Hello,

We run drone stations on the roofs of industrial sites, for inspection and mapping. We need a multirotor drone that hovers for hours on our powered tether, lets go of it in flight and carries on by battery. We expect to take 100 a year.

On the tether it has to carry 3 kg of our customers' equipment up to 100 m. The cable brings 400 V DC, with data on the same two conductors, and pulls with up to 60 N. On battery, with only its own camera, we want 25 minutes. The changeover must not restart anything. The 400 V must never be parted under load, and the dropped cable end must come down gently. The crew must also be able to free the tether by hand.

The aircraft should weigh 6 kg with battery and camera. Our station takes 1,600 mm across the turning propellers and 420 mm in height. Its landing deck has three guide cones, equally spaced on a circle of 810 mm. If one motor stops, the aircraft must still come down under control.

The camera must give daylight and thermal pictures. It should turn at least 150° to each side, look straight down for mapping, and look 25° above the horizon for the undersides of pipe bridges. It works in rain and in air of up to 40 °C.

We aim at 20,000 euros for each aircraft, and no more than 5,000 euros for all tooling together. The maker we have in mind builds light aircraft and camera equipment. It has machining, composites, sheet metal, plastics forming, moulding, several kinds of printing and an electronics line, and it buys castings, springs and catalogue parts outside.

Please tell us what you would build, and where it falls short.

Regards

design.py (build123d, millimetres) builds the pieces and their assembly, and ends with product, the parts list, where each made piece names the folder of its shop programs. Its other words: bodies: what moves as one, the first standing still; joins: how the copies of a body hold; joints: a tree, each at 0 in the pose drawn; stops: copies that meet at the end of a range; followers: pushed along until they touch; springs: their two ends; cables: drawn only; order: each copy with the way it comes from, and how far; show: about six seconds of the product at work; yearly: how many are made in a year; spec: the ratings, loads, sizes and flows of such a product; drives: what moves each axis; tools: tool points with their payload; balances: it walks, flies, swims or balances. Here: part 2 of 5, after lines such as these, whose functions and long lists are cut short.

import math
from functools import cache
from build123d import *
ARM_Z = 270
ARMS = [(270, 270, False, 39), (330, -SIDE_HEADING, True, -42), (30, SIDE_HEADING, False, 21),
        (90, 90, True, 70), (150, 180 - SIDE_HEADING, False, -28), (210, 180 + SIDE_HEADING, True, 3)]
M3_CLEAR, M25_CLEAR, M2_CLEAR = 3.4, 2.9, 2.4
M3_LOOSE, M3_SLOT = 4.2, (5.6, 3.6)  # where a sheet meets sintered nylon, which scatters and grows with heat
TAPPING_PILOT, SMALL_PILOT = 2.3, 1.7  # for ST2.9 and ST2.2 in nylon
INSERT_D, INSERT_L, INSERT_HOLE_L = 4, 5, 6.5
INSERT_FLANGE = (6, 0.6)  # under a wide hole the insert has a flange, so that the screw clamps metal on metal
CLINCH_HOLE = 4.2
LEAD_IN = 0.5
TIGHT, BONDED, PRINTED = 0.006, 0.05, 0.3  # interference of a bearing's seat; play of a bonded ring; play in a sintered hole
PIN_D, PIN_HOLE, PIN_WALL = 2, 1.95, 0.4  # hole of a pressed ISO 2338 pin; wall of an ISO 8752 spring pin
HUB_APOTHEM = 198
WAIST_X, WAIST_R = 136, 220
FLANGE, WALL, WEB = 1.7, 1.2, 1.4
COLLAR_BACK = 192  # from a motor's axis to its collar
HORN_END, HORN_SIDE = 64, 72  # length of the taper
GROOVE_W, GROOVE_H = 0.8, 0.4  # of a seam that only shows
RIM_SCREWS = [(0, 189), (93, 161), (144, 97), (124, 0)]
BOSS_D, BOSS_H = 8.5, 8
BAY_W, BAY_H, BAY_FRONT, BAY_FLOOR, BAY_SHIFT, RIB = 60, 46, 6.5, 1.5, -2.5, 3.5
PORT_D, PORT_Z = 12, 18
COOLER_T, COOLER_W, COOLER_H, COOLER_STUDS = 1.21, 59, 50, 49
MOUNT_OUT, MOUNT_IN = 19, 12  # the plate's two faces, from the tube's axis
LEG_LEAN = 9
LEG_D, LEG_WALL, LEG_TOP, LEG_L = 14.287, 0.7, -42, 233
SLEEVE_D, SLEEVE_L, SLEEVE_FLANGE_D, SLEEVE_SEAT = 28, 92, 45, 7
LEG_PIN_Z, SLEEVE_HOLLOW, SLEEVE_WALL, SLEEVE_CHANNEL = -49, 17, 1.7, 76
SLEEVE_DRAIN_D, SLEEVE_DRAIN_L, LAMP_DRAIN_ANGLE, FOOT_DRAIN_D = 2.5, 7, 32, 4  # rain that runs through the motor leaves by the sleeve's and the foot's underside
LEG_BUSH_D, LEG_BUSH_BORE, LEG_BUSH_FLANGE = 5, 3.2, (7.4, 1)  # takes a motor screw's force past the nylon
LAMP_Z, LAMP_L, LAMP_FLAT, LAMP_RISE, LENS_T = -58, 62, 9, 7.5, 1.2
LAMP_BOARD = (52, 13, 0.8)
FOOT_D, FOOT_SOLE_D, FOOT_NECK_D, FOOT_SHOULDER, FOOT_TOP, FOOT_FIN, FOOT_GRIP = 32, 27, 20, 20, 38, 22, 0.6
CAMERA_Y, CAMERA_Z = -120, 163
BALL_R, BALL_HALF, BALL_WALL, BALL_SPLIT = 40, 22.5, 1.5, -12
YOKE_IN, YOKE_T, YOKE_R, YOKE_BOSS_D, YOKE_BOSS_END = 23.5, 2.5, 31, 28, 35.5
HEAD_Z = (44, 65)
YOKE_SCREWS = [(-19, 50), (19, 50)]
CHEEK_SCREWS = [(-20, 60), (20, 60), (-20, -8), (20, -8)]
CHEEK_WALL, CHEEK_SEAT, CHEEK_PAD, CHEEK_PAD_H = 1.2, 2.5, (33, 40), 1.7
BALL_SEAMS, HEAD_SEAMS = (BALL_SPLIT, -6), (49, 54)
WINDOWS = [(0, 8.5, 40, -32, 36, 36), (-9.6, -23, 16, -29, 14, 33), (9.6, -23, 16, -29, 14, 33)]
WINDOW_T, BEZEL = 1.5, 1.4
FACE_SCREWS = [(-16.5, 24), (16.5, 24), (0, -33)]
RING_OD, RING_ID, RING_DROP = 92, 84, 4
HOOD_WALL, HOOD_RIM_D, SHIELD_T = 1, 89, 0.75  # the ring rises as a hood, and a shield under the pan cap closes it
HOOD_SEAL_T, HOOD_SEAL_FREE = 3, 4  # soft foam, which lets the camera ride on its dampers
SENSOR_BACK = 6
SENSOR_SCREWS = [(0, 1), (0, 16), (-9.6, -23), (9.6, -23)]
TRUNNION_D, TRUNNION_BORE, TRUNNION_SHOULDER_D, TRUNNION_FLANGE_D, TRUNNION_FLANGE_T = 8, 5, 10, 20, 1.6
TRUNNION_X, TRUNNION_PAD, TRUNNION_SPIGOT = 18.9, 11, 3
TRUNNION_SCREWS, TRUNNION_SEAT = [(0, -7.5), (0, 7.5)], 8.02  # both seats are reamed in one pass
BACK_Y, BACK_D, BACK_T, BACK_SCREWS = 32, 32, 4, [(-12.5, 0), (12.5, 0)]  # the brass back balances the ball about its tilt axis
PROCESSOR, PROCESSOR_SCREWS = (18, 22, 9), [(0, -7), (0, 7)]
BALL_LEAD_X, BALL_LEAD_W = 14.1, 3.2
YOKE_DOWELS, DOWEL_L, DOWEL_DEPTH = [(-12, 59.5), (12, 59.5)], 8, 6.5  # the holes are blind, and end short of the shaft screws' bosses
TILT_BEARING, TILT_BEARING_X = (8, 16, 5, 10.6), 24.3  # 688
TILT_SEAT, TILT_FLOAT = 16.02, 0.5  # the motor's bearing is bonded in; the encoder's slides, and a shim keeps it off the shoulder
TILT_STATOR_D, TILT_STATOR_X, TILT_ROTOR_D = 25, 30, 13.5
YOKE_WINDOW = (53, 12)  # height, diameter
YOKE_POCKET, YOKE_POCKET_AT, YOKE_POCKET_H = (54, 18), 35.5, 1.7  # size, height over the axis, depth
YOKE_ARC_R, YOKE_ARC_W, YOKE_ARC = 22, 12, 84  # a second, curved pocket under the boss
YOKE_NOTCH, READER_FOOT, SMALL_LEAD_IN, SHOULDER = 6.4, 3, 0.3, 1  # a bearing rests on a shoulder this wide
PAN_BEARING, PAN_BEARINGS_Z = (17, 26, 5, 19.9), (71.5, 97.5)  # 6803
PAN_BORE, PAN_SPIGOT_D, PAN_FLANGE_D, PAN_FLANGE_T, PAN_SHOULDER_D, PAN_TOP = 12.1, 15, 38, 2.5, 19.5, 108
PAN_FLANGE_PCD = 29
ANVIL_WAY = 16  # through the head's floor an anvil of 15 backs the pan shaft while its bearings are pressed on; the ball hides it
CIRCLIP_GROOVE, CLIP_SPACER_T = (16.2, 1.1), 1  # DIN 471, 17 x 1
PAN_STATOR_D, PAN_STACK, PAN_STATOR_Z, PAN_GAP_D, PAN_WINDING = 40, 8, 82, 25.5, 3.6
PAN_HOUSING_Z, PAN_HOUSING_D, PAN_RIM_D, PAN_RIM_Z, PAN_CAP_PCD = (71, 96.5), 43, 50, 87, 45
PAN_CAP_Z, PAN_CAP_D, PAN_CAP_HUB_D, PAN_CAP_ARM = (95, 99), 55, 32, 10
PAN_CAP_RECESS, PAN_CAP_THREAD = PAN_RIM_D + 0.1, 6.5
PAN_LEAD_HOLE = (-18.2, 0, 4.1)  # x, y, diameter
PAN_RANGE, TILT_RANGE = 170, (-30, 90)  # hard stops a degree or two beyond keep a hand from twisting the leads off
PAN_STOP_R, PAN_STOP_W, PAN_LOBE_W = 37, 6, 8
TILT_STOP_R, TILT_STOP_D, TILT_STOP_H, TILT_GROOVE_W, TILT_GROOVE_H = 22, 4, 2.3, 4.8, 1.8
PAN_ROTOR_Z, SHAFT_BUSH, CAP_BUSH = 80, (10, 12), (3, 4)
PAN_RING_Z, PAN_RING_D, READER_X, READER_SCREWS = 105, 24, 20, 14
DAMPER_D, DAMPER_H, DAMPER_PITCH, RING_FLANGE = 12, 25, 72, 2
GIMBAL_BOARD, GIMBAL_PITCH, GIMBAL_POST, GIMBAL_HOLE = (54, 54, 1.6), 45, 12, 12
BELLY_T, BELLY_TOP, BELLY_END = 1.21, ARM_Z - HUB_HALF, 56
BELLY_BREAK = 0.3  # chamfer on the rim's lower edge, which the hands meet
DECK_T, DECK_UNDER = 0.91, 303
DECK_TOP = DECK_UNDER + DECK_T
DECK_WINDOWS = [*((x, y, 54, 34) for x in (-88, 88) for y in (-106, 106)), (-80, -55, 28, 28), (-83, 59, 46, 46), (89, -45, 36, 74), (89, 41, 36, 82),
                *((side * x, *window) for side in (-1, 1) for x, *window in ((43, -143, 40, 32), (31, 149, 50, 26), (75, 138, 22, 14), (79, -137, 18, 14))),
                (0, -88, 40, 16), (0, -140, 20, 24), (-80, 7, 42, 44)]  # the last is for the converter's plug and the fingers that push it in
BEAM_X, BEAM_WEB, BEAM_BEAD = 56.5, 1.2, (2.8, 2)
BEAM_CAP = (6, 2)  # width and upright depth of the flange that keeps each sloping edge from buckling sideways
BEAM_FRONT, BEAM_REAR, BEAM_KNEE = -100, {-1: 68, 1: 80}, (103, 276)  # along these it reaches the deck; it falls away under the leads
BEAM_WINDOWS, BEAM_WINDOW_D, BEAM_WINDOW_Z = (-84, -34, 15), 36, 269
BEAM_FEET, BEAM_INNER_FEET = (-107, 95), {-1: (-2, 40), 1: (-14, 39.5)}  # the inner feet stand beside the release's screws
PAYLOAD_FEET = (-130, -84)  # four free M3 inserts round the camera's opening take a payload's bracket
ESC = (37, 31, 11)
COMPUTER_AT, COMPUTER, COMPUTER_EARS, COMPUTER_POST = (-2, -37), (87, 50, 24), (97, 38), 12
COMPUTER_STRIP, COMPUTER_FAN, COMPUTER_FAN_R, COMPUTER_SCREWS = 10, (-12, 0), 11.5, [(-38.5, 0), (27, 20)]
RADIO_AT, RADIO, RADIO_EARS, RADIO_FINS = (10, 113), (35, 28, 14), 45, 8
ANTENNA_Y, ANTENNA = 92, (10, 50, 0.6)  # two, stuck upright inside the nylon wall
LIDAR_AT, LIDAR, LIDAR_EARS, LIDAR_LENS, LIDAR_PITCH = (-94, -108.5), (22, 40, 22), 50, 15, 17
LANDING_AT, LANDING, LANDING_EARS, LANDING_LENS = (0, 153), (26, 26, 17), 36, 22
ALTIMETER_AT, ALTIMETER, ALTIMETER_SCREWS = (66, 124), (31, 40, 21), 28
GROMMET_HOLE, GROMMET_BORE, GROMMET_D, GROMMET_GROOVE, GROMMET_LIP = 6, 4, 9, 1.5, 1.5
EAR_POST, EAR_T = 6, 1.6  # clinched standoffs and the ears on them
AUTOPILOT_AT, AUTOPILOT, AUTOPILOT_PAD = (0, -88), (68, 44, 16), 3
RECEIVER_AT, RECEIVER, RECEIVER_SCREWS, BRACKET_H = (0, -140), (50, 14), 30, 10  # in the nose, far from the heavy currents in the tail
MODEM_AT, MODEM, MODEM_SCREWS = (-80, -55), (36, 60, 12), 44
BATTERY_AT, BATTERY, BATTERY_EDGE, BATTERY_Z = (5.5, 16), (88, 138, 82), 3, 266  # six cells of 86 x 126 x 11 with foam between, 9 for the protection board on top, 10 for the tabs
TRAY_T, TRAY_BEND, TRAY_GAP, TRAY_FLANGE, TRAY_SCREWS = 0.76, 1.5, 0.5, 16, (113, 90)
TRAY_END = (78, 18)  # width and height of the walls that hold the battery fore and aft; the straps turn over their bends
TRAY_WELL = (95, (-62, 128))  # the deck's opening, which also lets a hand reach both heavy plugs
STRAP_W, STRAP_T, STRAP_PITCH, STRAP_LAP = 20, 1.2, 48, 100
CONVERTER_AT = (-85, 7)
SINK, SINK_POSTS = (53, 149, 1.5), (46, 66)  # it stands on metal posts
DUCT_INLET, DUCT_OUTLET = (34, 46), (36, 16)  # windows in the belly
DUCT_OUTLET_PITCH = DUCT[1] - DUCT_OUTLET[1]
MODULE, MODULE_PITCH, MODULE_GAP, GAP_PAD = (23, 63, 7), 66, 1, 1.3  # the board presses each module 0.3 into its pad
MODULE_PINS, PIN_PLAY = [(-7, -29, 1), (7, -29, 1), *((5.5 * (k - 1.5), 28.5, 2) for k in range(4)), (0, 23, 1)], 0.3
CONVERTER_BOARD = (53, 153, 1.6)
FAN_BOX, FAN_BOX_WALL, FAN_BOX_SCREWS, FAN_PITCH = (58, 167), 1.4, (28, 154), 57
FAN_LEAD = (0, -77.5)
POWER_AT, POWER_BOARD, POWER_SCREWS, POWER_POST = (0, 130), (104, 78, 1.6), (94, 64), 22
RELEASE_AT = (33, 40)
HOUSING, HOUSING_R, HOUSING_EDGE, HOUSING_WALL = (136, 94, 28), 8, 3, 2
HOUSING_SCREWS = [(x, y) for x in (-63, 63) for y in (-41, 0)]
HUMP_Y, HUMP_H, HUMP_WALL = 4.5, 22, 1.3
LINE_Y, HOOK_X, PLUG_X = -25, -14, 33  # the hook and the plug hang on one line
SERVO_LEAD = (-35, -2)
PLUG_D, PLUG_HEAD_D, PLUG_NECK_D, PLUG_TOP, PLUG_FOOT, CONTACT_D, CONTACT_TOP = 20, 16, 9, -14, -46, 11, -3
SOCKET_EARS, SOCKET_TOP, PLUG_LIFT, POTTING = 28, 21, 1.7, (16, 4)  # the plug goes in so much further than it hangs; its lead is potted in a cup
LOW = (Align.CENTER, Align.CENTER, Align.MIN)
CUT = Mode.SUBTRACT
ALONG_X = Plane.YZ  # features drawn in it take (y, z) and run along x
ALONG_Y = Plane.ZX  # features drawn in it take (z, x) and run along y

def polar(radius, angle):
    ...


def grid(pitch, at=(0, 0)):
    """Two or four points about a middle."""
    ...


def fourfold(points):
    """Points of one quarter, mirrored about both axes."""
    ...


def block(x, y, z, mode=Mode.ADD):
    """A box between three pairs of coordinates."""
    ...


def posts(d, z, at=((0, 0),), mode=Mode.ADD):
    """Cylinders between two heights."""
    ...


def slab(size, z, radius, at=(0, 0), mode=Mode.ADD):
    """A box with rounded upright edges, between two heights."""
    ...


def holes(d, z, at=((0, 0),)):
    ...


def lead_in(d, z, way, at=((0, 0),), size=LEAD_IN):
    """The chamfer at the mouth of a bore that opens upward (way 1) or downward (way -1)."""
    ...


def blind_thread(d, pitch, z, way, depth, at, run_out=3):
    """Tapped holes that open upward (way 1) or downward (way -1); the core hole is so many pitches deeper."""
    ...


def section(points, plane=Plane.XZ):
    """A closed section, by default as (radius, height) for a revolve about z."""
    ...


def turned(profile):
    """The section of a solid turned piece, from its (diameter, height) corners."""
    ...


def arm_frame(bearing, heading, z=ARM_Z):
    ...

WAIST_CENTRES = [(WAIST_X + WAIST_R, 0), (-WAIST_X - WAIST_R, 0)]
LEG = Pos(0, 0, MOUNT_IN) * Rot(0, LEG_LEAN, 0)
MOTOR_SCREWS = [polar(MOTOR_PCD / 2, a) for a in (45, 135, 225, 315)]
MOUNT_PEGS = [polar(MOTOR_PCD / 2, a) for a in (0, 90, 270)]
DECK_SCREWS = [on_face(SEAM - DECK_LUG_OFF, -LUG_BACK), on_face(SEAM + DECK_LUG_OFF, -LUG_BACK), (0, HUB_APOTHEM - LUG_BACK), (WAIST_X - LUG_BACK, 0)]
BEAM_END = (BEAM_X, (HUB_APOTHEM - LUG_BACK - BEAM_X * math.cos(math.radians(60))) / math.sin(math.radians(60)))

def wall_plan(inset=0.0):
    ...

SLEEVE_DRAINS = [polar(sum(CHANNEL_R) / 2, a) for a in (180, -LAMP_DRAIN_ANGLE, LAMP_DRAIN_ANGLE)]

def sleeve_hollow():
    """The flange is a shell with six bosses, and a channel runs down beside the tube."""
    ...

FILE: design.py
def make_leg_sleeve():
    with BuildPart() as sleeve:
        with Locations(LEG):
            posts(SLEEVE_D, (-SLEEVE_L, -5))
        fillet(sleeve.edges().filter_by(GeomType.CIRCLE).sort_by(Axis.Z)[0], 2)
        flange = SLEEVE_FLANGE_D / 2
        revolve(section([(0, MOUNT_IN), (flange, MOUNT_IN), (flange, 1), (SLEEVE_D / 2 - 3.5, -14), (0, -14)]), Axis.Z)
        for angle in (90, 270):  # side ribs
            extrude(Rot(0, 0, angle) * section([(8, 2), (flange - 0.5, 2), (SLEEVE_D / 2 - 1.5, -26), (8, -26)]), 1.5, both=True)
        extrude(section([(-10, -12), (-flange - 1, -12), (-flange + 0.5, -42), (-10, -42)]), 1.5, both=True)
        posts(M3_CLEAR - 0.3, (MOUNT_IN, MOUNT_OUT - 0.3), MOUNT_PEGS[1:])
        seat = MOUNT_IN - SLEEVE_SEAT + LEG_BUSH_FLANGE[1]
        holes(LEG_BUSH_D + PRINTED, (seat, MOUNT_IN), MOTOR_SCREWS)
        holes(LEG_BUSH_FLANGE[0] + 0.4, (-14, seat), MOTOR_SCREWS)
        holes(6, (-SLEEVE_L, seat), MOTOR_SCREWS)
        add(sleeve_hollow(), mode=CUT)
        block((-flange - 2, 0), (-4, 4), (-7, MOUNT_IN), CUT)  # way of the leads
        with Locations(LEG):
            holes(LEG_D - 2, (LEG_TOP, -5))
            holes(SLEEVE_HOLLOW, (LEG_TOP + 4, -5), [(-1, 0)])
            holes(LEG_D + PRINTED, (-SLEEVE_L, LEG_TOP))
            lead_in(LEG_D + PRINTED, -SLEEVE_L, -1)
            block((LAMP_FLAT, SLEEVE_D), (-SLEEVE_D, SLEEVE_D), (LAMP_Z - LAMP_L / 2 - 0.2, LAMP_Z + LAMP_L / 2 + 0.2), CUT)
            block((0, LAMP_FLAT), (-3.5, 3.5), (LEG_TOP + 2, LAMP_Z + LAMP_L / 2 - 2), CUT)  # the lamp's lead
            holes(SLEEVE_DRAIN_D, (-SLEEVE_L, SLEEVE_DRAIN_L - SLEEVE_L), SLEEVE_DRAINS)  # one drains the channel, two pass under the lens's rim
            with Locations(ALONG_Y):
                holes(PIN_D, (-SLEEVE_D, SLEEVE_D), [(LEG_PIN_Z, 0)])
    return sleeve.part


LEG_BUSH = [(LEG_BUSH_D - 2 * SMALL_LEAD_IN, SLEEVE_SEAT), (LEG_BUSH_D, SLEEVE_SEAT - SMALL_LEAD_IN), (LEG_BUSH_D, LEG_BUSH_FLANGE[1]), LEG_BUSH_FLANGE, (LEG_BUSH_FLANGE[0], 0)]


def make_leg_bush():
    """The screw's head bears on z = 0, and the far end on the motor mount."""
    with BuildPart() as bush:
        revolve(turned(LEG_BUSH), Axis.Z)
        holes(LEG_BUSH_BORE, (0, SLEEVE_SEAT))
    return bush.part


def make_lamp_lens():
    half = math.sqrt((SLEEVE_D / 2) ** 2 - LAMP_FLAT**2)
    with BuildPart() as lens:
        for wall, mode in ((0, Mode.ADD), (LENS_T, CUT)):
            with BuildPart(mode=mode) as hood:
                with BuildSketch():
                    Ellipse(LAMP_RISE - wall, half - wall)
                extrude(amount=LAMP_L / 2 - wall, both=True)
                chamfer(hood.edges().filter_by(GeomType.ELLIPSE), 1.5 - wall / 2)
        block((-LAMP_RISE, 0), (-half, half), (-LAMP_L, LAMP_L), CUT)
    return lens.part


def make_leg_tube():
    with BuildPart() as tube:
        posts(LEG_D, (LEG_TOP - LEG_L, LEG_TOP))
        holes(LEG_D - 2 * LEG_WALL, (LEG_TOP - LEG_L, LEG_TOP))
        with Locations(ALONG_Y):
            holes(PIN_D + 0.1, (-LEG_D, LEG_D), [(LEG_PIN_Z, 0)])
    return tube.part


FOOT_SOLE = (ARM_Z + MOUNT_IN) / math.cos(math.radians(LEG_LEAN)) + LEG_TOP - LEG_L  # rubber under the tube's end


def make_foot():
    with BuildPart() as foot:
        revolve(section([(0, -FOOT_SOLE - 4), (FOOT_SOLE_D / 2, -FOOT_SOLE - 4), (FOOT_D / 2, FOOT_SHOULDER), (FOOT_NECK_D / 2 + 2, FOOT_SHOULDER + 7),
                         (FOOT_NECK_D / 2, FOOT_TOP), (0, FOOT_TOP)]), Axis.Z)
        split(bisect_by=Plane(Pos(0, 0, -FOOT_SOLE) * Rot(0, -LEG_LEAN, 0)))
        fillet(foot.faces().filter_by(GeomType.PLANE).sort_by(Axis.Z)[0].edges(), 3)
        for angle in (130, 180, 230):  # ribs that guide the foot into the landing cone
            extrude(Rot(0, 0, angle) * section([(8, -4), (FOOT_SOLE_D / 2 + 1.5, -4), (FOOT_FIN, FOOT_SHOULDER), (8, FOOT_SHOULDER)]), 2.5, both=True)
        holes(LEG_D - FOOT_GRIP, (0, FOOT_TOP))
        lead_in(LEG_D - FOOT_GRIP, FOOT_TOP, 1, size=1)
        holes(FOOT_DRAIN_D, (-FOOT_SOLE - 4, 0))  # drains the tube
    return foot.part


# ---------------------------------------------------------------- camera

DAMPERS, GIMBAL_POSTS = grid((DAMPER_PITCH, DAMPER_PITCH)), grid((GIMBAL_PITCH, GIMBAL_PITCH))
PAN_FLANGE_SCREWS = [polar(PAN_FLANGE_PCD / 2, a) for a in (45, 135, 225, 315)]
PAN_CAP_SCREWS = [polar(PAN_CAP_PCD / 2, a) for a in (45, 135, 225, 315)]
READER_HOLES = [(READER_X, -READER_SCREWS / 2), (READER_X, READER_SCREWS / 2)]


def capsule(radius):
    """The yoke's skin: an upright cylinder on half a sphere."""
    with BuildPart() as skin:
        with BuildSketch(Plane.YZ):
            with BuildLine():
                RadiusArc((radius, 0), (0, -radius), radius)
                Polyline((0, -radius), (0, HEAD_Z[1] - max(BALL_R - radius, 0)), (radius, HEAD_Z[1] - max(BALL_R - radius, 0)), (radius, 0))
            make_face()
        revolve(axis=Axis.Z)
    return skin.part


def ball(wall=0.0):
    with BuildPart() as skin:
        with BuildSketch():
            with BuildLine():
                half, edge = BALL_HALF - wall, math.sqrt((BALL_R - wall) ** 2 - (BALL_HALF - wall) ** 2)
                ThreePointArc((-half, edge), (0, BALL_R - wall), (half, edge))
                Polyline((half, edge), (half, 0), (-half, 0), (-half, edge))
            make_face()
        revolve(axis=Axis.X)
    return skin.part


def ball_seams():
    with BuildPart() as seams:
        for y in BALL_SEAMS:
            block((-BALL_R, BALL_R), (y - GROOVE_W / 2, y + GROOVE_W / 2), (-BALL_R - 1, BALL_R + 1))
        add(ball(GROOVE_H), mode=CUT)
        block((2 - BALL_HALF, BALL_HALF - 2), (-BALL_R, BALL_R), (-BALL_R - 1, BALL_R + 1), Mode.INTERSECT)
    return seams.part


def make_camera_face():
    front = WINDOWS[0][3]
    with BuildPart() as room:
        add(ball(BALL_WALL))
        with Locations(ALONG_Y):
            holes(6.4, (-BALL_R, 0), [(z, x) for x, z in FACE_SCREWS])
        block((-BALL_R, BALL_R), (-BALL_R, front + 6), (-BALL_R, BALL_R), CUT)
        with Locations(ALONG_Y):
            for x, z, d, y, *_ in WINDOWS:
                holes(d + 2 * BEZEL - 0.4, (-BALL_R, y + 12), [(z, x)])
    with BuildPart() as face:
        add(ball())
        block((-BALL_R, BALL_R), (-BALL_R, WINDOWS[1][3] + 1), (-BALL_R, BALL_R), CUT)
        with Locations(ALONG_Y):
            for x, z, d, y, *_ in WINDOWS:
                posts(d + 2 * BEZEL, (y, BALL_SPLIT), [(z, x)])
        add([room.part, ball_seams()], mode=CUT)
        block((-BALL_R, BALL_R), (BALL_SPLIT, BALL_R), (-BALL_R, BALL_R), CUT)
        with Locations(ALONG_Y):
            for x, z, d, y, barrel, _ in WINDOWS:
                holes(d + PRINTED, (y - 1, y + WINDOW_T), [(z, x)])
                holes(barrel + PRINTED, (y, BALL_SPLIT), [(z, x)])
            holes(SMALL_PILOT, (BALL_SPLIT - 7.5, BALL_SPLIT), [(z, x) for x, z in FACE_SCREWS])
    return face.part


def make_camera_shell():
    with BuildPart() as room:
        add(ball(BALL_WALL))
        with Locations(ALONG_X):  # seats of the trunnions
            for side in (-1, 1):
                holes(TRUNNION_FLANGE_D + 3, (side * TRUNNION_PAD, side * BALL_HALF))
        with Locations(ALONG_Y):
            holes(7, (BALL_SPLIT - 1, BALL_R), [(z, x) for x, z in FACE_SCREWS])
            holes(7, (SENSOR_BACK, BALL_R), [(z, x) for x, z in SENSOR_SCREWS[1:]])
            holes(BACK_D + 3.4, (BACK_Y - BALL_WALL, BALL_R))  # seat of the back
            holes(5.4, (BACK_Y - 8, BALL_R), [(z, x) for x, z in BACK_SCREWS])
        block((-BALL_HALF, BALL_HALF), (SENSOR_BACK, SENSOR_BACK + 3), (SENSOR_SCREWS[0][1] - 3.5, SENSOR_SCREWS[0][1] + 3.5), CUT)
    with BuildPart() as shell:
        add(ball())
        add([room.part, ball_seams()], mode=CUT)
        block((-BALL_R, BALL_R), (-BALL_R, BALL_SPLIT), (-BALL_R, BALL_R), CUT)
        with Locations(ALONG_X):
            for side in (-1, 1):
                posts(TILT_STOP_D, (side * BALL_HALF, side * (BALL_HALF + TILT_STOP_H)), [polar(TILT_STOP_R, 90 - sum(TILT_RANGE) / 2)])  # stop
                holes(TRUNNION_FLANGE_D + 0.4, (side * TRUNNION_X, side * BALL_HALF))
                holes(TRUNNION_SEAT, (0, side * BALL_HALF))
                holes(SMALL_PILOT, (0, side * BALL_HALF), TRUNNION_SCREWS)
        for x in (-BALL_LEAD_X, BALL_LEAD_X):  # ways of the leads
            block((x - BALL_LEAD_W / 2, x + BALL_LEAD_W / 2), (0, TRUNNION_FLANGE_D), (-BALL_LEAD_W / 2, BALL_LEAD_W / 2), CUT)
        block((-PROCESSOR[0] / 2 - PRINTED, PROCESSOR[0] / 2 + PRINTED), (BACK_Y - PROCESSOR[2], BALL_R), (-PROCESSOR[1] / 2 - PRINTED, PROCESSOR[1] / 2 + PRINTED), CUT)
        with Locations(ALONG_Y):
            holes(BACK_D + PRINTED, (BACK_Y, BALL_R))
            holes(SMALL_PILOT, (BACK_Y - 8, BACK_Y), [(z, x) for x, z in BACK_SCREWS])
            for screws, y in ((FACE_SCREWS, BALL_SPLIT), (SENSOR_SCREWS, SENSOR_BACK)):
                holes(M2_CLEAR, (y, BALL_R), [(z, x) for x, z in screws])
                holes(4.6, (y + 3, BALL_R), [(z, x) for x, z in screws])
    return shell.part


BACK_PROFILE = [(BACK_D - 2 * LEAD_IN, BACK_T), (BACK_D, BACK_T - LEAD_IN), (BACK_D, 0)]


def make_camera_back():
    """Counterweight, lid and the processor's heat sink; z = 0 lies on the shell."""
    with BuildPart() as back:
        revolve(turned(BACK_PROFILE), Axis.Z)
        holes(M2_CLEAR, (0, BACK_T), BACK_SCREWS + PROCESSOR_SCREWS)
    return back.part


def make_camera_processor():
    with BuildPart() as processor:
        slab(PROCESSOR, (-PROCESSOR[2], 0), 1)
        holes(2, (-5, 0), PROCESSOR_SCREWS)
    return processor.part


def yoke_plan():
    """In the plate's own frame y is up and z points outward along the tilt axis."""
    with BuildSketch() as plan:
        Circle(YOKE_R)
        Rectangle(2 * YOKE_R, HEAD_Z[1], align=(Align.CENTER, Align.MIN))
    return plan.sketch


def stop_groove():
    sweep = TILT_RANGE[1] - TILT_RANGE[0] + 2
    with BuildLine() as middle:
        CenterArc((0, 0), TILT_STOP_R, 90 - sweep / 2, sweep)
    with BuildSketch() as groove:  # its ends stop the ball
        SlotArc(middle.edge(), TILT_GROOVE_W)
    return groove.sketch


def yoke_pockets():
    with BuildLine() as middle:
        CenterArc((0, 0), YOKE_ARC_R, 270 - YOKE_ARC / 2, YOKE_ARC)
    with BuildSketch() as pockets:  # under the cheek
        SlotArc(middle.edge(), YOKE_ARC_W)
        with Locations((0, YOKE_POCKET_AT)):
            RectangleRounded(*YOKE_POCKET, 5)
    return pockets.sketch


def make_yoke_plate():
    with BuildPart() as plate:
        extrude(Plane.XY.offset(YOKE_IN) * yoke_plan(), YOKE_T)
        posts(YOKE_BOSS_D, (YOKE_IN, YOKE_BOSS_END))
        everything = (YOKE_IN, YOKE_BOSS_END)
        holes(TILT_BEARING[1] - 2 * SHOULDER, everything)
        holes(TILT_SEAT, (TILT_BEARING_X, YOKE_BOSS_END))
        lead_in(TILT_SEAT, TILT_STATOR_X, 1, size=SMALL_LEAD_IN)
        holes(TILT_STATOR_D + BONDED, (TILT_STATOR_X, YOKE_BOSS_END))
        lead_in(TILT_STATOR_D + BONDED, YOKE_BOSS_END, 1, size=SMALL_LEAD_IN)
        block((-YOKE_NOTCH / 2, YOKE_NOTCH / 2), (0, YOKE_BOSS_D), (TILT_STATOR_X, YOKE_BOSS_END), CUT)  # way of the leads
        holes(YOKE_WINDOW[1], everything, [(0, YOKE_WINDOW[0])])
        holes(M3_CLEAR, everything, YOKE_SCREWS)
        holes(2, everything, CHEEK_SCREWS)
        holes(PIN_D, everything, YOKE_DOWELS)
        extrude(Plane.XY.offset(YOKE_IN + YOKE_T) * yoke_pockets(), YOKE_POCKET_H, dir=(0, 0, -1), mode=CUT)
        extrude(Plane.XY.offset(YOKE_IN) * stop_groove(), TILT_GROOVE_H, dir=(0, 0, 1), mode=CUT)
    return plate.part


def make_cheek():
    outer = YOKE_IN + YOKE_T
    with BuildPart() as room:
        add(capsule(BALL_R - CHEEK_WALL))
        with Locations(ALONG_X):
            holes(6.6, (0, BALL_R), CHEEK_SCREWS)
    with BuildPart() as pad:
        add(capsule(BALL_R + CHEEK_PAD_H))
        with BuildSketch(ALONG_X.offset(BALL_R - 8)):
            with Locations((0, 1)):
                RectangleRounded(CHEEK_PAD[0] + 4, CHEEK_PAD[1] + 4, 8)
        extrude(amount=10, taper=30, mode=Mode.INTERSECT)
    with BuildPart() as cheek:
        add(capsule(BALL_R))
        add(pad.part)
        add(room.part, mode=CUT)
        block((-BALL_R - 2, outer), (-BALL_R - 2, BALL_R + 2), (-BALL_R - 2, HEAD_Z[1]), CUT)
        with Locations(ALONG_X):
            holes(M2_CLEAR, (outer, BALL_R), CHEEK_SCREWS)
            holes(4.4, (outer + CHEEK_SEAT, BALL_R + 2), CHEEK_SCREWS)
    return cheek.part


def make_yoke_head():
    low, top = HEAD_Z
    with BuildPart() as room:
        posts(2 * (BALL_R - BALL_WALL), (low + BALL_WALL, top - 2.5))
        with Locations(ALONG_X):
            for side in (-1, 1):
                holes(6.5, (side * 13, side * BALL_R), YOKE_SCREWS)
                holes(6.5, (side * (YOKE_IN - DOWEL_DEPTH - BALL_WALL), side * BALL_R), YOKE_DOWELS)
                for y, z in YOKE_SCREWS:
                    block((y - 1.5, y + 1.5), (low, z), (side * 13, side * BALL_R), CUT)
        holes(6.5, (top - 11, top), PAN_FLANGE_SCREWS)
    with BuildPart() as head:
        posts(2 * BALL_R, HEAD_Z)
        chamfer(head.edges().sort_by(Axis.Z)[0], 1)
        add([room.part, *(Pos(0, 0, z) * make_ring(2 * (BALL_R - GROOVE_H), 2 * BALL_R + 1, GROOVE_W) for z in HEAD_SEAMS)], mode=CUT)
        block((-YOKE_IN, YOKE_IN), (-BALL_R - 1, BALL_R + 1), HEAD_Z, Mode.INTERSECT)
        with Locations(ALONG_X):
            holes(TAPPING_PILOT, (-YOKE_IN, YOKE_IN), YOKE_SCREWS)
            for side in (-1, 1):  # drilled in a jig, so that the plates' bearings lie in line
                holes(PIN_HOLE, (side * (YOKE_IN - DOWEL_DEPTH), side * YOKE_IN), YOKE_DOWELS)
        outer, inner, tip = -PAN_STOP_R - 2.5, 2.5 - PAN_STOP_R, PAN_CAP_Z[0] - SHIELD_T - 1  # post that meets the stop screw
        extrude(section([(outer, top - 1), (inner + 8, top - 1), (inner, tip - 4), (inner, tip), (outer, tip)], ALONG_X), PAN_STOP_W / 2, both=True)
        holes(PAN_SPIGOT_D + PRINTED, (top - 3, top))
        holes(ANVIL_WAY, (low, low + BALL_WALL))
        holes(TAPPING_PILOT, (top - 11, top), PAN_FLANGE_SCREWS)
    return head.part


def make_window(d):
    with BuildPart() as window:
        posts(d, (0, WINDOW_T))
    return window.part


HOOD_H = CAMERA_Z + PAN_CAP_Z[0] - SHIELD_T - HOOD_SEAL_T - BELLY_TOP


def make_camera_ring():
    """Lines the belly's opening; z = 0 on top of the belly plate."""
    with BuildPart() as ring:
        posts(RING_OD, (-BELLY_T - RING_DROP, 0))
        chamfer(ring.edges().sort_by(Axis.Z)[0], 1)
        posts(RING_OD + 4, (0, RING_FLANGE))
        posts(DAMPER_D + 3, (0, RING_FLANGE), DAMPERS)
        posts(RING_ID + 2 * HOOD_WALL, (0, HOOD_H))
        posts(HOOD_RIM_D, (HOOD_H - HOOD_WALL, HOOD_H))
        holes(RING_ID, (-BELLY_T - RING_DROP, HOOD_H))
        holes(M3_CLEAR, (0, RING_FLANGE), DAMPERS)
    return ring.part


def make_hood_seal():
    """At its free thickness."""
    return make_ring(RING_ID, HOOD_RIM_D, HOOD_SEAL_FREE)


def make_pan_shield():
    with BuildPart() as shield:
        posts(HOOD_RIM_D, (0, SHIELD_T))
        holes(PAN_CAP_RECESS, (0, SHIELD_T))
        holes(M3_CLEAR, (0, SHIELD_T), GIMBAL_POSTS)
        holes(6, (0, SHIELD_T), [(0, PAN_STOP_R)])
    return shield.part


def make_thermal_camera():
    _, z, _, front, barrel, _ = WINDOWS[0]
    with BuildPart() as camera:
        with Locations(ALONG_Y):
            posts(barrel, (front + WINDOW_T + 0.5, BALL_SPLIT - 1), [(z, 0)])
        block((-10.5, 10.5), (BALL_SPLIT - 1, SENSOR_BACK), (z - 11, z + 11))
        with Locations(ALONG_Y):
            holes(2, (SENSOR_BACK - 4, SENSOR_BACK), [(z, x) for x, z in SENSOR_SCREWS[:2]])
    return camera.part


def make_small_sensor():
    """Daylight camera or laser pointer; z = 0 is its back."""
    _, _, _, front, barrel, _ = WINDOWS[1]
    with BuildPart() as sensor:
        posts(barrel, (0, SENSOR_BACK - front - WINDOW_T - 0.5))
        holes(2, (0, 4))
    return sensor.part


TRUNNION_JOURNAL, TRUNNION_FACE, TRUNNION_END = TRUNNION_D + TIGHT, TRUNNION_X + TRUNNION_FLANGE_T, TRUNNION_X - TRUNNION_SPIGOT
TRUNNION_OUTER = [(TRUNNION_JOURNAL - 2 * SMALL_LEAD_IN, YOKE_BOSS_END), (TRUNNION_JOURNAL, YOKE_BOSS_END - SMALL_LEAD_IN), (TRUNNION_JOURNAL, TILT_BEARING_X),
                  (TRUNNION_SHOULDER_D, TILT_BEARING_X), (TRUNNION_SHOULDER_D, TRUNNION_FACE), (TRUNNION_FLANGE_D, TRUNNION_FACE), (TRUNNION_FLANGE_D, TRUNNION_X)]
TRUNNION_INNER = [(TRUNNION_D - 2 * SMALL_LEAD_IN, TRUNNION_END), (TRUNNION_D, TRUNNION_END + SMALL_LEAD_IN), (TRUNNION_D, TRUNNION_X)]


def make_trunnion():
    """Along z, in the yoke plate's frame."""
    with BuildPart() as trunnion:
        revolve(turned(TRUNNION_OUTER + TRUNNION_INNER[::-1]), Axis.Z)
        holes(TRUNNION_BORE, (0, YOKE_BOSS_END))
        holes(M2_CLEAR, (0, TRUNNION_FACE), TRUNNION_SCREWS)
    return trunnion.part


def make_ring(bore, outside, length):
    """Bearing rings, spacers and the like."""
    with BuildPart() as ring:
        posts(outside, (0, length))
        holes(bore, (0, length))
    return ring.part


def make_hubbed_ring(outside, length):
    """Tilt rotor or tilt encoder ring; its hub bears on the bearing's inner ring."""
    with BuildPart() as ring:
        posts(TILT_BEARING[3], (0, 1))
        posts(outside, (1, length))
        holes(TRUNNION_D + BONDED, (0, length))
    return ring.part


def make_tilt_stator():
    with BuildPart() as stator:
        posts(TILT_STATOR_D, (0, YOKE_BOSS_END - TILT_STATOR_X))
        holes(TILT_ROTOR_D + 0.6, (0, YOKE_BOSS_END - TILT_STATOR_X))
        with PolarLocations(TILT_ROTOR_D / 2 + 1.5, 12):
            Box(4, 0.8, 12, mode=CUT)
    return stator.part


def make_tilt_reader():
    with BuildPart() as reader:
        posts(TILT_STATOR_D, (0, 5))
        holes(TILT_STATOR_D - 6, (0, 3.4))
        holes(TRUNNION_D + 2, (0, 5))
    return reader.part


PAN_JOURNAL, PAN_FLANGE_TOP, PAN_SHAFT_END, PAN_CAP_TOP = PAN_BEARING[0] + TIGHT, HEAD_Z[1] + PAN_FLANGE_T, HEAD_Z[1] - PAN_FLANGE_T, PAN_BEARINGS_Z[1] + PAN_BEARING[2]
CIRCLIP_Z = PAN_CAP_TOP + CLIP_SPACER_T
PAN_SHAFT_UPPER = [(PAN_JOURNAL - 2 * LEAD_IN, PAN_TOP), (PAN_JOURNAL, PAN_TOP - LEAD_IN), (PAN_JOURNAL, PAN_BEARINGS_Z[0]), (PAN_SHOULDER_D, PAN_BEARINGS_Z[0]),
                   (PAN_SHOULDER_D, PAN_FLANGE_TOP), (PAN_FLANGE_D, PAN_FLANGE_TOP), (PAN_FLANGE_D, HEAD_Z[1])]

PAN_SHAFT_LOWER = [(PAN_SPIGOT_D - 2 * LEAD_IN, PAN_SHAFT_END), (PAN_SPIGOT_D, PAN_SHAFT_END + LEAD_IN), (PAN_SPIGOT_D, HEAD_Z[1])]


def make_pan_shaft():
    with BuildPart() as shaft:
        revolve(turned(PAN_SHAFT_UPPER + PAN_SHAFT_LOWER[::-1]), Axis.Z)
        holes(PAN_JOURNAL + 1, (CIRCLIP_Z, CIRCLIP_Z + CIRCLIP_GROOVE[1]))
        posts(CIRCLIP_GROOVE[0], (CIRCLIP_Z, CIRCLIP_Z + CIRCLIP_GROOVE[1]))
        holes(PAN_BORE, (0, PAN_TOP))
        holes(M3_CLEAR, (HEAD_Z[1], PAN_FLANGE_TOP), PAN_FLANGE_SCREWS)
    return shaft.part


PAN_SEAT, PAN_STATOR_SEAT, PAN_LIP_Z = PAN_BEARING[1] - TIGHT, PAN_STATOR_D + BONDED, PAN_BEARINGS_Z[0] + PAN_BEARING[2]
PAN_HOUSING_OUTSIDE = [(PAN_BEARING[1] + 6, PAN_HOUSING_Z[0]), (PAN_HOUSING_D, PAN_LIP_Z - 1), (PAN_HOUSING_D, PAN_RIM_Z), (PAN_RIM_D, PAN_RIM_Z), (PAN_RIM_D, PAN_HOUSING_Z[1] - LEAD_IN)]
PAN_HOUSING_RIM = [(PAN_RIM_D - 2 * LEAD_IN, PAN_HOUSING_Z[1])]
PAN_HOUSING_SEAT = [(PAN_SEAT + 2 * LEAD_IN, PAN_HOUSING_Z[0]), (PAN_SEAT, PAN_HOUSING_Z[0] + LEAD_IN), (PAN_SEAT, PAN_LIP_Z), (PAN_BEARING[1] - 2 * SHOULDER, PAN_LIP_Z),
                    (PAN_BEARING[1] - 2 * SHOULDER, PAN_LIP_Z + 1.5)]
PAN_HOUSING_BORE = [(PAN_STATOR_SEAT + 2 * LEAD_IN, PAN_HOUSING_Z[1]), (PAN_STATOR_SEAT, PAN_HOUSING_Z[1] - LEAD_IN), (PAN_STATOR_SEAT, PAN_STATOR_Z),
                    (PAN_STATOR_D - 2 * SHOULDER, PAN_STATOR_Z), (PAN_STATOR_D - 2 * SHOULDER, PAN_LIP_Z + 1.5)]


def make_pan_housing():
    with BuildPart() as housing:
        revolve(section([(d / 2, z) for d, z in PAN_HOUSING_OUTSIDE + PAN_HOUSING_RIM + PAN_HOUSING_BORE + PAN_HOUSING_SEAT[::-1]]), Axis.Z)
        blind_thread(2.5, 0.45, PAN_HOUSING_Z[1], 1, PAN_CAP_THREAD, PAN_CAP_SCREWS)
    return housing.part


ROTOR_SPACER = (PAN_BEARING[0] + 0.1, PAN_BEARING[3], PAN_ROTOR_Z - PAN_LIP_Z)
CLIP_SPACER = (*ROTOR_SPACER[:2], CLIP_SPACER_T)


def make_rotor_spacer():
    """Lies on the lower bearing's inner ring and sets the rotor's height."""
    return make_ring(*ROTOR_SPACER)


def make_clip_spacer():
    """Keeps the circlip's lugs off the upper bearing's outer ring."""
    return make_ring(*CLIP_SPACER)


def pan_cap_plan():
    with BuildSketch() as plan:
        Circle(PAN_CAP_D / 2)
        for turn in (45, 135):
            SlotCenterToCenter(DAMPER_PITCH * math.sqrt(2), PAN_CAP_ARM, rotation=turn)
        SlotCenterPoint((0, PAN_STOP_R / 2), (0, PAN_STOP_R), PAN_LOBE_W)
        fillet(plan.vertices().filter_by(lambda v: math.hypot(v.X, v.Y) < PAN_CAP_D / 2 + 0.1 and abs(v.Y) > 1), 5)
    return plan.sketch


def make_pan_cap():
    low, top = PAN_CAP_Z
    with BuildPart() as cap:
        extrude(Plane.XY.offset(low) * pan_cap_plan(), top - low)
        posts(PAN_CAP_HUB_D, (top, PAN_CAP_TOP))
        holes(PAN_CAP_RECESS, (low, PAN_HOUSING_Z[1]))
        holes(PAN_BEARING[1] - 2 * SHOULDER, (low, PAN_CAP_TOP))
        holes(PAN_SEAT, (PAN_BEARINGS_Z[1], PAN_CAP_TOP))
        lead_in(PAN_SEAT, PAN_CAP_TOP, 1)
        holes(M25_CLEAR, PAN_CAP_Z, PAN_CAP_SCREWS)
        holes(M3_CLEAR, PAN_CAP_Z, DAMPERS)
        holes(3, PAN_CAP_Z, [*GIMBAL_POSTS, (0, PAN_STOP_R)])
        holes(2, PAN_CAP_Z, READER_HOLES)
        holes(PAN_LEAD_HOLE[2], PAN_CAP_Z, [PAN_LEAD_HOLE[:2]])
    return cap.part


def make_pan_stator():
    """Stack and end windings; the stack's lower face lies on z = 0."""
    with BuildPart() as stator:
        posts(PAN_STATOR_D, (0, PAN_STACK))
        posts(PAN_STATOR_D - 3, (-PAN_WINDING, PAN_STACK + PAN_WINDING))
        holes(PAN_GAP_D, (-PAN_WINDING, PAN_STACK + PAN_WINDING))
        with PolarLocations(PAN_GAP_D / 2, 12):
            Box(2.4, 1.2, 4 * PAN_STACK, mode=CUT)
    return stator.part


def make_pan_reader():
    """Stands on the pan cap, with its head beside the encoder ring."""
    with BuildPart() as reader:
        block((READER_X - 3, READER_X + 3), (-READER_SCREWS / 2 - 2.5, READER_SCREWS / 2 + 2.5), (0, READER_FOOT))
        block((READER_X - 3, READER_X + 3), (-4, 4), (READER_FOOT, PAN_TOP - PAN_CAP_Z[1]))
        block((PAN_RING_D / 2 + 0.4, READER_X), (-4, 4), (PAN_RING_Z - PAN_CAP_Z[1], PAN_TOP - PAN_CAP_Z[1]))
        holes(M2_CLEAR, (0, READER_FOOT), READER_HOLES)
    return reader.part


def make_circlip():
    with BuildPart() as clip:
        posts(20.4, (0, 1), [(0, 0.5)])
        posts(4, (0, 1), [(-2.8, -9.8), (2.8, -9.8)])
        holes(CIRCLIP_GROOVE[0], (0, 1))
        block((-0.7, 0.7), (-14, 0), (0, 1), CUT)
        holes(1.7, (0, 1), [(-2.8, -10.2), (2.8, -10.2)])
    return clip.part


def make_damper():
    with BuildPart() as damper:
        r = DAMPER_D / 2
        revolve(section([(0, 0), (r, 0), (r, 7), (r - 2, DAMPER_H / 2), (r, DAMPER_H - 7), (r, DAMPER_H), (0, DAMPER_H)]), Axis.Z)
        holes(3, (0, 6))
        holes(3, (DAMPER_H - 6, DAMPER_H))
    return damper.part


def make_board(size, screws=(), opening=0):
    """A bare circuit board."""
    with BuildPart() as board:
        with BuildSketch():
            RectangleRounded(*size[:2], 2)
            if opening:
                Circle(opening / 2, mode=CUT)
        extrude(amount=size[2])
        if screws:
            holes(3.2, (0, size[2]), screws)
    return board.part


def make_gimbal_board():
    return make_board(GIMBAL_BOARD, GIMBAL_POSTS, GIMBAL_HOLE)


def make_lamp_board():
    return make_board(LAMP_BOARD)


def make_converter_board():
    with BuildPart() as board:
        add(make_board(CONVERTER_BOARD, grid(SINK_POSTS)))
        for x, y, d in MODULE_PINS:
            holes(d + PIN_PLAY, (0, CONVERTER_BOARD[2]), [(side * x, side * (y - MODULE_PITCH / 2)) for side in (1, -1)])
    return board.part


def make_distribution_board():
    return make_board(POWER_BOARD, grid(POWER_SCREWS))


# ---------------------------------------------------------------- belly, deck and what they carry

def shifted(points, at):
    return [(at[0] + x, at[1] + y) for x, y in points]


SOCKET_AT = (RELEASE_AT[0] + PLUG_X, RELEASE_AT[1] + LINE_Y)
FANS = grid((0, FAN_PITCH), CONVERTER_AT)
SHORT_POSTS = [*grid((RADIO_EARS, 0), RADIO_AT), *grid((0, LIDAR_EARS), LIDAR_AT), *grid((LANDING_EARS, 0), LANDING_AT), *grid((0, SOCKET_EARS), SOCKET_AT)]
COMPUTER_POSTS, POWER_POSTS, CONVERTER_POSTS = grid(COMPUTER_EARS, COMPUTER_AT), grid(POWER_SCREWS, POWER_AT), grid(SINK_POSTS, CONVERTER_AT)
TRAY_HOLES = grid(TRAY_SCREWS, BATTERY_AT)
BEAM_SIDES = (-1, 1)
BEAM_HEADS = {side: [(side * BEAM_X, BEAM_FRONT), *(p for p in TRAY_HOLES if p[0] * side > 0)] for side in BEAM_SIDES}
BEAM_SOLES = {side: [*((side * BEAM_X, y) for y in BEAM_FEET), *((BEAM_HEADS[side][1][0], y) for y in BEAM_INNER_FEET[side])] for side in BEAM_SIDES}
BEAM_ENDS = {side: [(side * BEAM_X, y) for y in (-BEAM_END[1], BEAM_END[1])] for side in BEAM_SIDES}
HARD_POINTS = {side: [(side * BEAM_X, y) for y in PAYLOAD_FEET] for side in BEAM_SIDES}
DECK_UNIT_SCREWS = grid((0, MODEM_SCREWS), MODEM_AT)
BRACKET_SCREWS = grid((RECEIVER_SCREWS, 0), RECEIVER_AT)
GROMMETS = shifted([FAN_LEAD], CONVERTER_AT) + shifted([SERVO_LEAD], RELEASE_AT)
HUMP = (HOUSING[0] - 3, HOUSING[1] / 2 - 1 - HUMP_Y)
HUMP_AT = (0, HUMP_Y + HUMP[1] / 2)


def both(sides):
    """The points of the left beam, then those of the right one."""
    return sides[-1] + sides[1]


def plate_plan(outline, slots, round_holes, windows):
    """A sheet with radial slots for the hub's screws, holes (diameter, points) and windows (middle, size, corner radius)."""
    with BuildSketch() as cuts:
        for x, y in slots:
            with Locations((x, y)):
                SlotOverall(*M3_SLOT, rotation=math.degrees(math.atan2(y, x)))
        for d, points in round_holes:
            with Locations(*points):
                Circle(d / 2)
        for at, size, radius in windows:
            with Locations(at):
                RectangleRounded(*size[:2], radius)
    with BuildSketch() as plan:
        add(outline)
        add(cuts.sketch, mode=CUT)
    return plan.sketch


def belly_plan():
    with BuildSketch() as outline:
        RegularPolygon(HUB_APOTHEM - 1, 6, major_radius=False, rotation=30)
        with Locations(*WAIST_CENTRES):
            Circle(WAIST_R + 1, mode=CUT)
        with Locations(*[arm_frame(b, h, 0) * Pos(-COLLAR_BACK - (HORN_SIDE if b % 90 else BELLY_END), 0, 0) for b, h, *_ in ARMS]):
            Rectangle(100, 130, align=(Align.MIN, Align.CENTER), mode=CUT)
        fillet(outline.vertices(), 5)
    screws = [*shifted(DAMPERS, (0, CAMERA_Y)), *grid(FAN_BOX_SCREWS, CONVERTER_AT), *shifted(HOUSING_SCREWS, RELEASE_AT), *grid((0, ALTIMETER_SCREWS), ALTIMETER_AT)]
    round_holes = [(M3_CLEAR, screws), (M3_LOOSE, both(BEAM_SOLES) + both(HARD_POINTS)), (CLINCH_HOLE, SHORT_POSTS + COMPUTER_POSTS + POWER_POSTS + CONVERTER_POSTS),
                   (RING_OD + 0.5, [(0, CAMERA_Y)]), (LANDING_LENS + 0.4, [LANDING_AT]), (PLUG_HEAD_D + 0.4, [SOCKET_AT]), (8, [ALTIMETER_AT]), (GROMMET_HOLE, GROMMETS)]
    windows = [(COMPUTER_AT, (COMPUTER[0] + 0.6, COMPUTER[1] + 0.6), 2), (RADIO_AT, (RADIO[0] + 0.6, RADIO[1] + 0.6), 1), (LIDAR_AT, (LIDAR[0] + 0.4, LIDAR[1] + 0.4), LIDAR[0] / 2),
               *((at, DUCT_INLET, 8) for at in FANS), *((at, DUCT_OUTLET, 2) for at in grid((0, DUCT_OUTLET_PITCH), CONVERTER_AT)),
               (shifted([HUMP_AT], RELEASE_AT)[0], (HUMP[0] + 0.8, HUMP[1] + 0.8), HOUSING_R - 1)]
    return plate_plan(outline.sketch, fourfold(RIM_SCREWS), round_holes, windows)


def make_belly_plate():
    with BuildPart() as plate:
        extrude(belly_plan(), BELLY_T)
        chamfer(plate.faces().sort_by(Axis.Z)[0].outer_wire().edges(), BELLY_BREAK)
    return plate.part


def make_deck():
    width, (front, rear) = TRAY_WELL
    round_holes = [(M3_CLEAR, DECK_UNIT_SCREWS + BRACKET_SCREWS), (M3_LOOSE, both(BEAM_HEADS))]
    windows = [((BATTERY_AT[0], (front + rear) / 2), (width, rear - front), 4), *(((x, y), size, min(10, min(size) / 2 - 1)) for x, y, *size in DECK_WINDOWS)]
    with BuildPart() as deck:
        extrude(plate_plan(wall_plan(WALL + 0.4), fourfold(DECK_SCREWS), round_holes, windows), DECK_T)
    return deck.part


def beam(side):
    """A pierced web with a bead round its edge, a flange on both slopes, and bosses for inserts. Its low ends hang under lugs of the hub."""
    x, end, toe = side * BEAM_X, BEAM_END[1], BELLY_TOP + BOSS_H
    notch = [(RELEASE_AT[1] + HUMP_Y - 1, BELLY_TOP), (RELEASE_AT[1] + HUMP_Y - 1, BELLY_TOP + HUMP_H),  # over the parachute's bay
             (RELEASE_AT[1] + HOUSING[1] / 2, BELLY_TOP + HUMP_H), (RELEASE_AT[1] + HOUSING[1] / 2, BELLY_TOP)] if side > 0 else []
    rear = [(end, toe), (end - 7, toe), BEAM_KNEE, (BEAM_REAR[side], DECK_UNDER)]
    front = [(BEAM_FRONT - BOSS_D / 2, DECK_UNDER), (7 - end, toe), (-end, toe)]
    edge = section([(-end, BELLY_TOP), *notch, (end, BELLY_TOP), *rear, *front], ALONG_X.offset(x))
    soles = BEAM_SOLES[side] + HARD_POINTS[side]
    with BuildPart() as web:
        extrude(edge, BEAM_BEAD[0] / 2, both=True)
        extrude(offset(edge, -BEAM_BEAD[1], kind=Kind.INTERSECTION, mode=Mode.PRIVATE), BEAM_BEAD[0], both=True, mode=CUT)
        extrude(edge, BEAM_WEB / 2, both=True)
        for slope in (rear, front):
            extrude(section([*slope, *((y, z - BEAM_CAP[1]) for y, z in reversed(slope))], ALONG_X.offset(x)), BEAM_CAP[0] / 2, both=True)
        with Locations(ALONG_X):
            holes(BEAM_WINDOW_D, (x - 1, x + 1), [(y, BEAM_WINDOW_Z) for y in BEAM_WINDOWS])
        for points, face, inward in ((soles + BEAM_ENDS[side], BELLY_TOP, 1), (BEAM_HEADS[side], DECK_UNDER, -1)):
            posts(BOSS_D, (face, face + inward * BOSS_H), points)
            for boss_x, y in points:
                if boss_x != x:  # a bracket for each boss that stands off the web
                    extrude(section([(x, face), (boss_x, face), (boss_x, face + inward * BOSS_H), (x, face + inward * 2 * BOSS_H)], Plane.XZ.offset(-y)), BOSS_D / 4, both=True)
        for points, face, inward in ((soles, BELLY_TOP, 1), (BEAM_ENDS[side], toe, -1), (BEAM_HEADS[side], DECK_UNDER, -1)):
            for d, depth in ((INSERT_D, INSERT_HOLE_L), (INSERT_FLANGE[0] + PRINTED, INSERT_FLANGE[1])):
                holes(d, (face, face + inward * depth), points)
    return web.part


def make_left_beam():
    return beam(-1)


def make_right_beam():
    return beam(1)


TRAY_HALF, TRAY_RISE = BATTERY[0] / 2 + TRAY_GAP, DECK_TOP - BATTERY_Z + TRAY_T  # inside of a wall; underside of the floor to underside of a flange
TRAY_END_Y = BATTERY[1] / 2 + TRAY_GAP  # inside of an end wall
TRAY_FLOOR_WINDOWS = [((0, y), (72, 52), 8) for y in (-32, 32)]
TRAY_WALL_WINDOW = (54, 25, 6)  # length, height, corner


def make_battery_tray():
    """A hat section with two end walls; it hangs through the deck from the beams, and lifts out with its battery. z = 0 is the floor's underside."""
    with BuildPart() as tray:
        with BuildSketch(Plane.XZ) as profile:
            out, tip = TRAY_HALF + TRAY_T, TRAY_HALF + TRAY_T + TRAY_FLANGE
            Polygon((0, 0), (out, 0), (out, TRAY_RISE), (tip, TRAY_RISE), (tip, TRAY_RISE + TRAY_T), (TRAY_HALF, TRAY_RISE + TRAY_T), (TRAY_HALF, TRAY_T), (0, TRAY_T), align=None)
            for x, z, radius in ((out, 0, TRAY_BEND + TRAY_T), (TRAY_HALF, TRAY_T, TRAY_BEND), (out, TRAY_RISE, TRAY_BEND), (TRAY_HALF, TRAY_RISE + TRAY_T, TRAY_BEND + TRAY_T)):
                fillet(profile.vertices().sort_by_distance((x, z, 0))[0], radius)
            mirror(about=Plane.YZ)
        extrude(amount=TRAY_END_Y - TRAY_BEND, both=True)
        with BuildSketch(ALONG_X) as ends:
            end = TRAY_END_Y + TRAY_T
            Polygon((0, 0), (end, 0), (end, TRAY_END[1]), (TRAY_END_Y, TRAY_END[1]), (TRAY_END_Y, TRAY_T), (0, TRAY_T), align=None)
            for y, z, radius in ((end, 0, TRAY_BEND + TRAY_T), (TRAY_END_Y, TRAY_T, TRAY_BEND)):
                fillet(ends.vertices().sort_by_distance((y, z, 0))[0], radius)
            mirror(about=Plane.YZ)
        extrude(amount=TRAY_END[0] / 2, both=True)
        for at, size, radius in TRAY_FLOOR_WINDOWS:
            slab(size, (0, TRAY_T), radius, at, CUT)
        with BuildSketch(ALONG_X):
            with Locations(*[(at[1], (TRAY_RISE + TRAY_T) / 2) for at, *_ in TRAY_FLOOR_WINDOWS]):
                RectangleRounded(*TRAY_WALL_WINDOW)
        extrude(amount=tip, both=True, mode=CUT)
        holes(M3_LOOSE, (0, TRAY_RISE + TRAY_T), grid(TRAY_SCREWS))
    return tray.part


def make_battery():
    with BuildPart() as battery:
        Box(*BATTERY, align=LOW)
        fillet(battery.edges(), BATTERY_EDGE)
    return battery.part


def make_strap():
    """Round battery and tray; its ends overlap on top."""
    side = [(TRAY_END_Y + TRAY_T, -TRAY_T), (TRAY_END_Y + TRAY_T, TRAY_END[1]), (BATTERY[1] / 2, BATTERY[2])]
    with BuildSketch() as held:
        Polygon(*side, *((-y, z) for y, z in reversed(side)), align=None)
        fillet(held.vertices().group_by(Axis.Y)[0], TRAY_BEND + TRAY_T)
        fillet(held.vertices().group_by(Axis.Y)[-1], BATTERY_EDGE)
    with BuildPart() as strap:
        with BuildSketch(ALONG_X):
            add(held.sketch)
            offset(amount=STRAP_T, kind=Kind.INTERSECTION)
            add(held.sketch, mode=CUT)
            with Locations((0, BATTERY[2] + 1.5 * STRAP_T)):
                Rectangle(STRAP_LAP, STRAP_T)
        extrude(amount=STRAP_W / 2, both=True)
    return strap.part


def make_motor_controller():
    """z = 0 is the heat spreader, which lies on the cooling plate."""
    with BuildPart() as controller:
        slab(ESC, (-ESC[2], 0), 2)
        with BuildSketch(Plane.XY.offset(-BAY_FLOOR)):
            SlotCenterToCenter(COOLER_STUDS, 8)
        extrude(amount=-EAR_T)
        holes(3.2, (-ESC[2], 0), grid((COOLER_STUDS, 0)))
    return controller.part


def ears(pitch, height):
    """The mounting ears of a bought unit, on standoffs of that height."""
    slab((pitch[0] + 8, pitch[1] + 8), (height, height + EAR_T), 3)
    holes(3.2, (height, height + EAR_T), grid(pitch))


def make_computer():
    """z = 0 is the belly's underside, for this and the next five except the antenna."""
    face, seam = -2, COMPUTER_STRIP - COMPUTER[0] / 2
    with BuildSketch(Plane.XY.offset(face)) as grooves:
        with Locations((COMPUTER_STRIP / 2, 0)):
            with GridLocations(0, 3.7, 1, 12):
                SlotOverall(COMPUTER[0] - COMPUTER_STRIP - 5, 1.8)
        with Locations(COMPUTER_FAN):
            Circle(COMPUTER_FAN_R + 1.5, mode=CUT)
        with Locations(COMPUTER_SCREWS[1]):
            Circle(4, mode=CUT)
    with BuildSketch(Plane((*COMPUTER_FAN, face))) as grille:
        Circle(COMPUTER_FAN_R)
        Circle(COMPUTER_FAN_R - 3.5, mode=CUT)
        for turn in (0, 90):
            Rectangle(30, 2.5, rotation=turn, mode=CUT)
        with PolarLocations(4.2, 4, 45):
            SlotOverall(4.6, 3, rotation=90)
    with BuildPart() as computer:
        slab(COMPUTER, (face, COMPUTER[2]), 2)
        ears(COMPUTER_EARS, COMPUTER_POST)
        block((seam - GROOVE_W / 2, seam + GROOVE_W / 2), (-COMPUTER[1], COMPUTER[1]), (face, face + 2 * GROOVE_H), CUT)
        posts(4.5, (face - 0.8, face), grid((0, 18), COMPUTER_SCREWS[0]))
        holes(4.5, (face, face + GROOVE_H), COMPUTER_SCREWS)
        posts(3.8, (face, face + GROOVE_H), COMPUTER_SCREWS)
        with Locations(*[(*at, face) for at in COMPUTER_SCREWS]):  # cross recesses of the screws
            for turn in (0, 90):
                Box(2.4, 0.6, 2, rotation=(0, 0, turn), mode=CUT)
        extrude(grooves.sketch + grille.sketch, 3, mode=CUT)
    return computer.part


def make_radio():
    with BuildPart() as radio:
        slab(RADIO, (-RADIO_FINS, RADIO[2]), 1)
        ears((RADIO_EARS, 0), EAR_POST)
        with Locations((0, 0, -RADIO_FINS)):
            with GridLocations(4.2, 0, 8, 1):
                Box(2.6, RADIO[1] + 1, RADIO_FINS - 1, align=LOW, mode=CUT)
    return radio.part


def make_rangefinder():
    lenses = grid((0, LIDAR_PITCH))
    with BuildPart() as lidar:
        slab(LIDAR, (BELLY_T + 0.3, LIDAR[2]), 4)
        slab(LIDAR, (-1.5, 2), LIDAR[0] / 2 - 0.1)
        slab((LIDAR[0] - 3, LIDAR[1] - 3), (-1.5, -0.5), LIDAR[0] / 2 - 1.6, mode=CUT)
        posts(LIDAR_LENS, (-1, 0), lenses)
        ears((0, LIDAR_EARS), EAR_POST)
    return lidar.part


def make_antenna():
    with BuildPart() as antenna:
        slab(ANTENNA, (0, ANTENNA[2]), 1)
    return antenna.part


def make_landing_camera():
    with BuildPart() as camera:
        slab(LANDING, (BELLY_T + 0.3, LANDING[2]), 2)
        revolve(section([(0, 2), (LANDING_LENS / 2, 2), (LANDING_LENS / 2, -2.5), (8, -2.5), (7, -6), (5.5, -6), (5.5, -5.4), (0, -5.4)]), Axis.Z)
        ears((LANDING_EARS, 0), EAR_POST)
    return camera.part


def make_altimeter():
    with BuildPart() as altimeter:
        slab(ALTIMETER, (-ALTIMETER[2], 0), 4)
        fillet(altimeter.edges().group_by(Axis.Z)[0], 2)
        slab((ALTIMETER[0] + 5, ALTIMETER[1] + 5), (-2, 0), 5)
        holes(3, (-6, 0), grid((0, ALTIMETER_SCREWS)))
    return altimeter.part


def make_autopilot():
    with BuildPart() as autopilot:
        slab(AUTOPILOT, (0, AUTOPILOT[2]), 4)
        slab((38, 38), (AUTOPILOT[2], AUTOPILOT[2] + 12), 3)
    return autopilot.part


def make_autopilot_pad():
    with BuildPart() as pad:
        slab((AUTOPILOT[0] - 4, AUTOPILOT[1] - 8), (0, AUTOPILOT_PAD), 4)
    return pad.part


def make_receiver():
    with BuildPart() as receiver:
        posts(RECEIVER[0], (0, RECEIVER[1]))
        fillet(receiver.edges().sort_by(Axis.Z)[-1], 5)
        holes(3, (0, 6), grid((RECEIVER_SCREWS, 0)))
    return receiver.part


def make_receiver_bracket():
    with BuildPart() as bracket:  # lifts the compass off the deck
        posts(RECEIVER_SCREWS + 2, (0, BRACKET_H))
        holes(RECEIVER_SCREWS - 2, (0, BRACKET_H))
        posts(8, (0, BRACKET_H), grid((RECEIVER_SCREWS, 0)))
        holes(M3_CLEAR, (0, BRACKET_H), grid((RECEIVER_SCREWS, 0)))
    return bracket.part


def make_modem():
    with BuildPart() as modem:
        slab(MODEM, (0, MODEM[2]), 3)
        holes(3, (0, 6), grid((0, MODEM_SCREWS)))
    return modem.part


def make_panel_part(head):
    """Button, socket or plug for a 12 mm hole; z = 0 is the wall's outside."""
    with BuildPart() as part:
        posts(PORT_D + 2.5, (0, 1.5))
        posts(PORT_D - 2.5, (1.5, head))
        posts(PORT_D, (-14, 0))
    return part.part
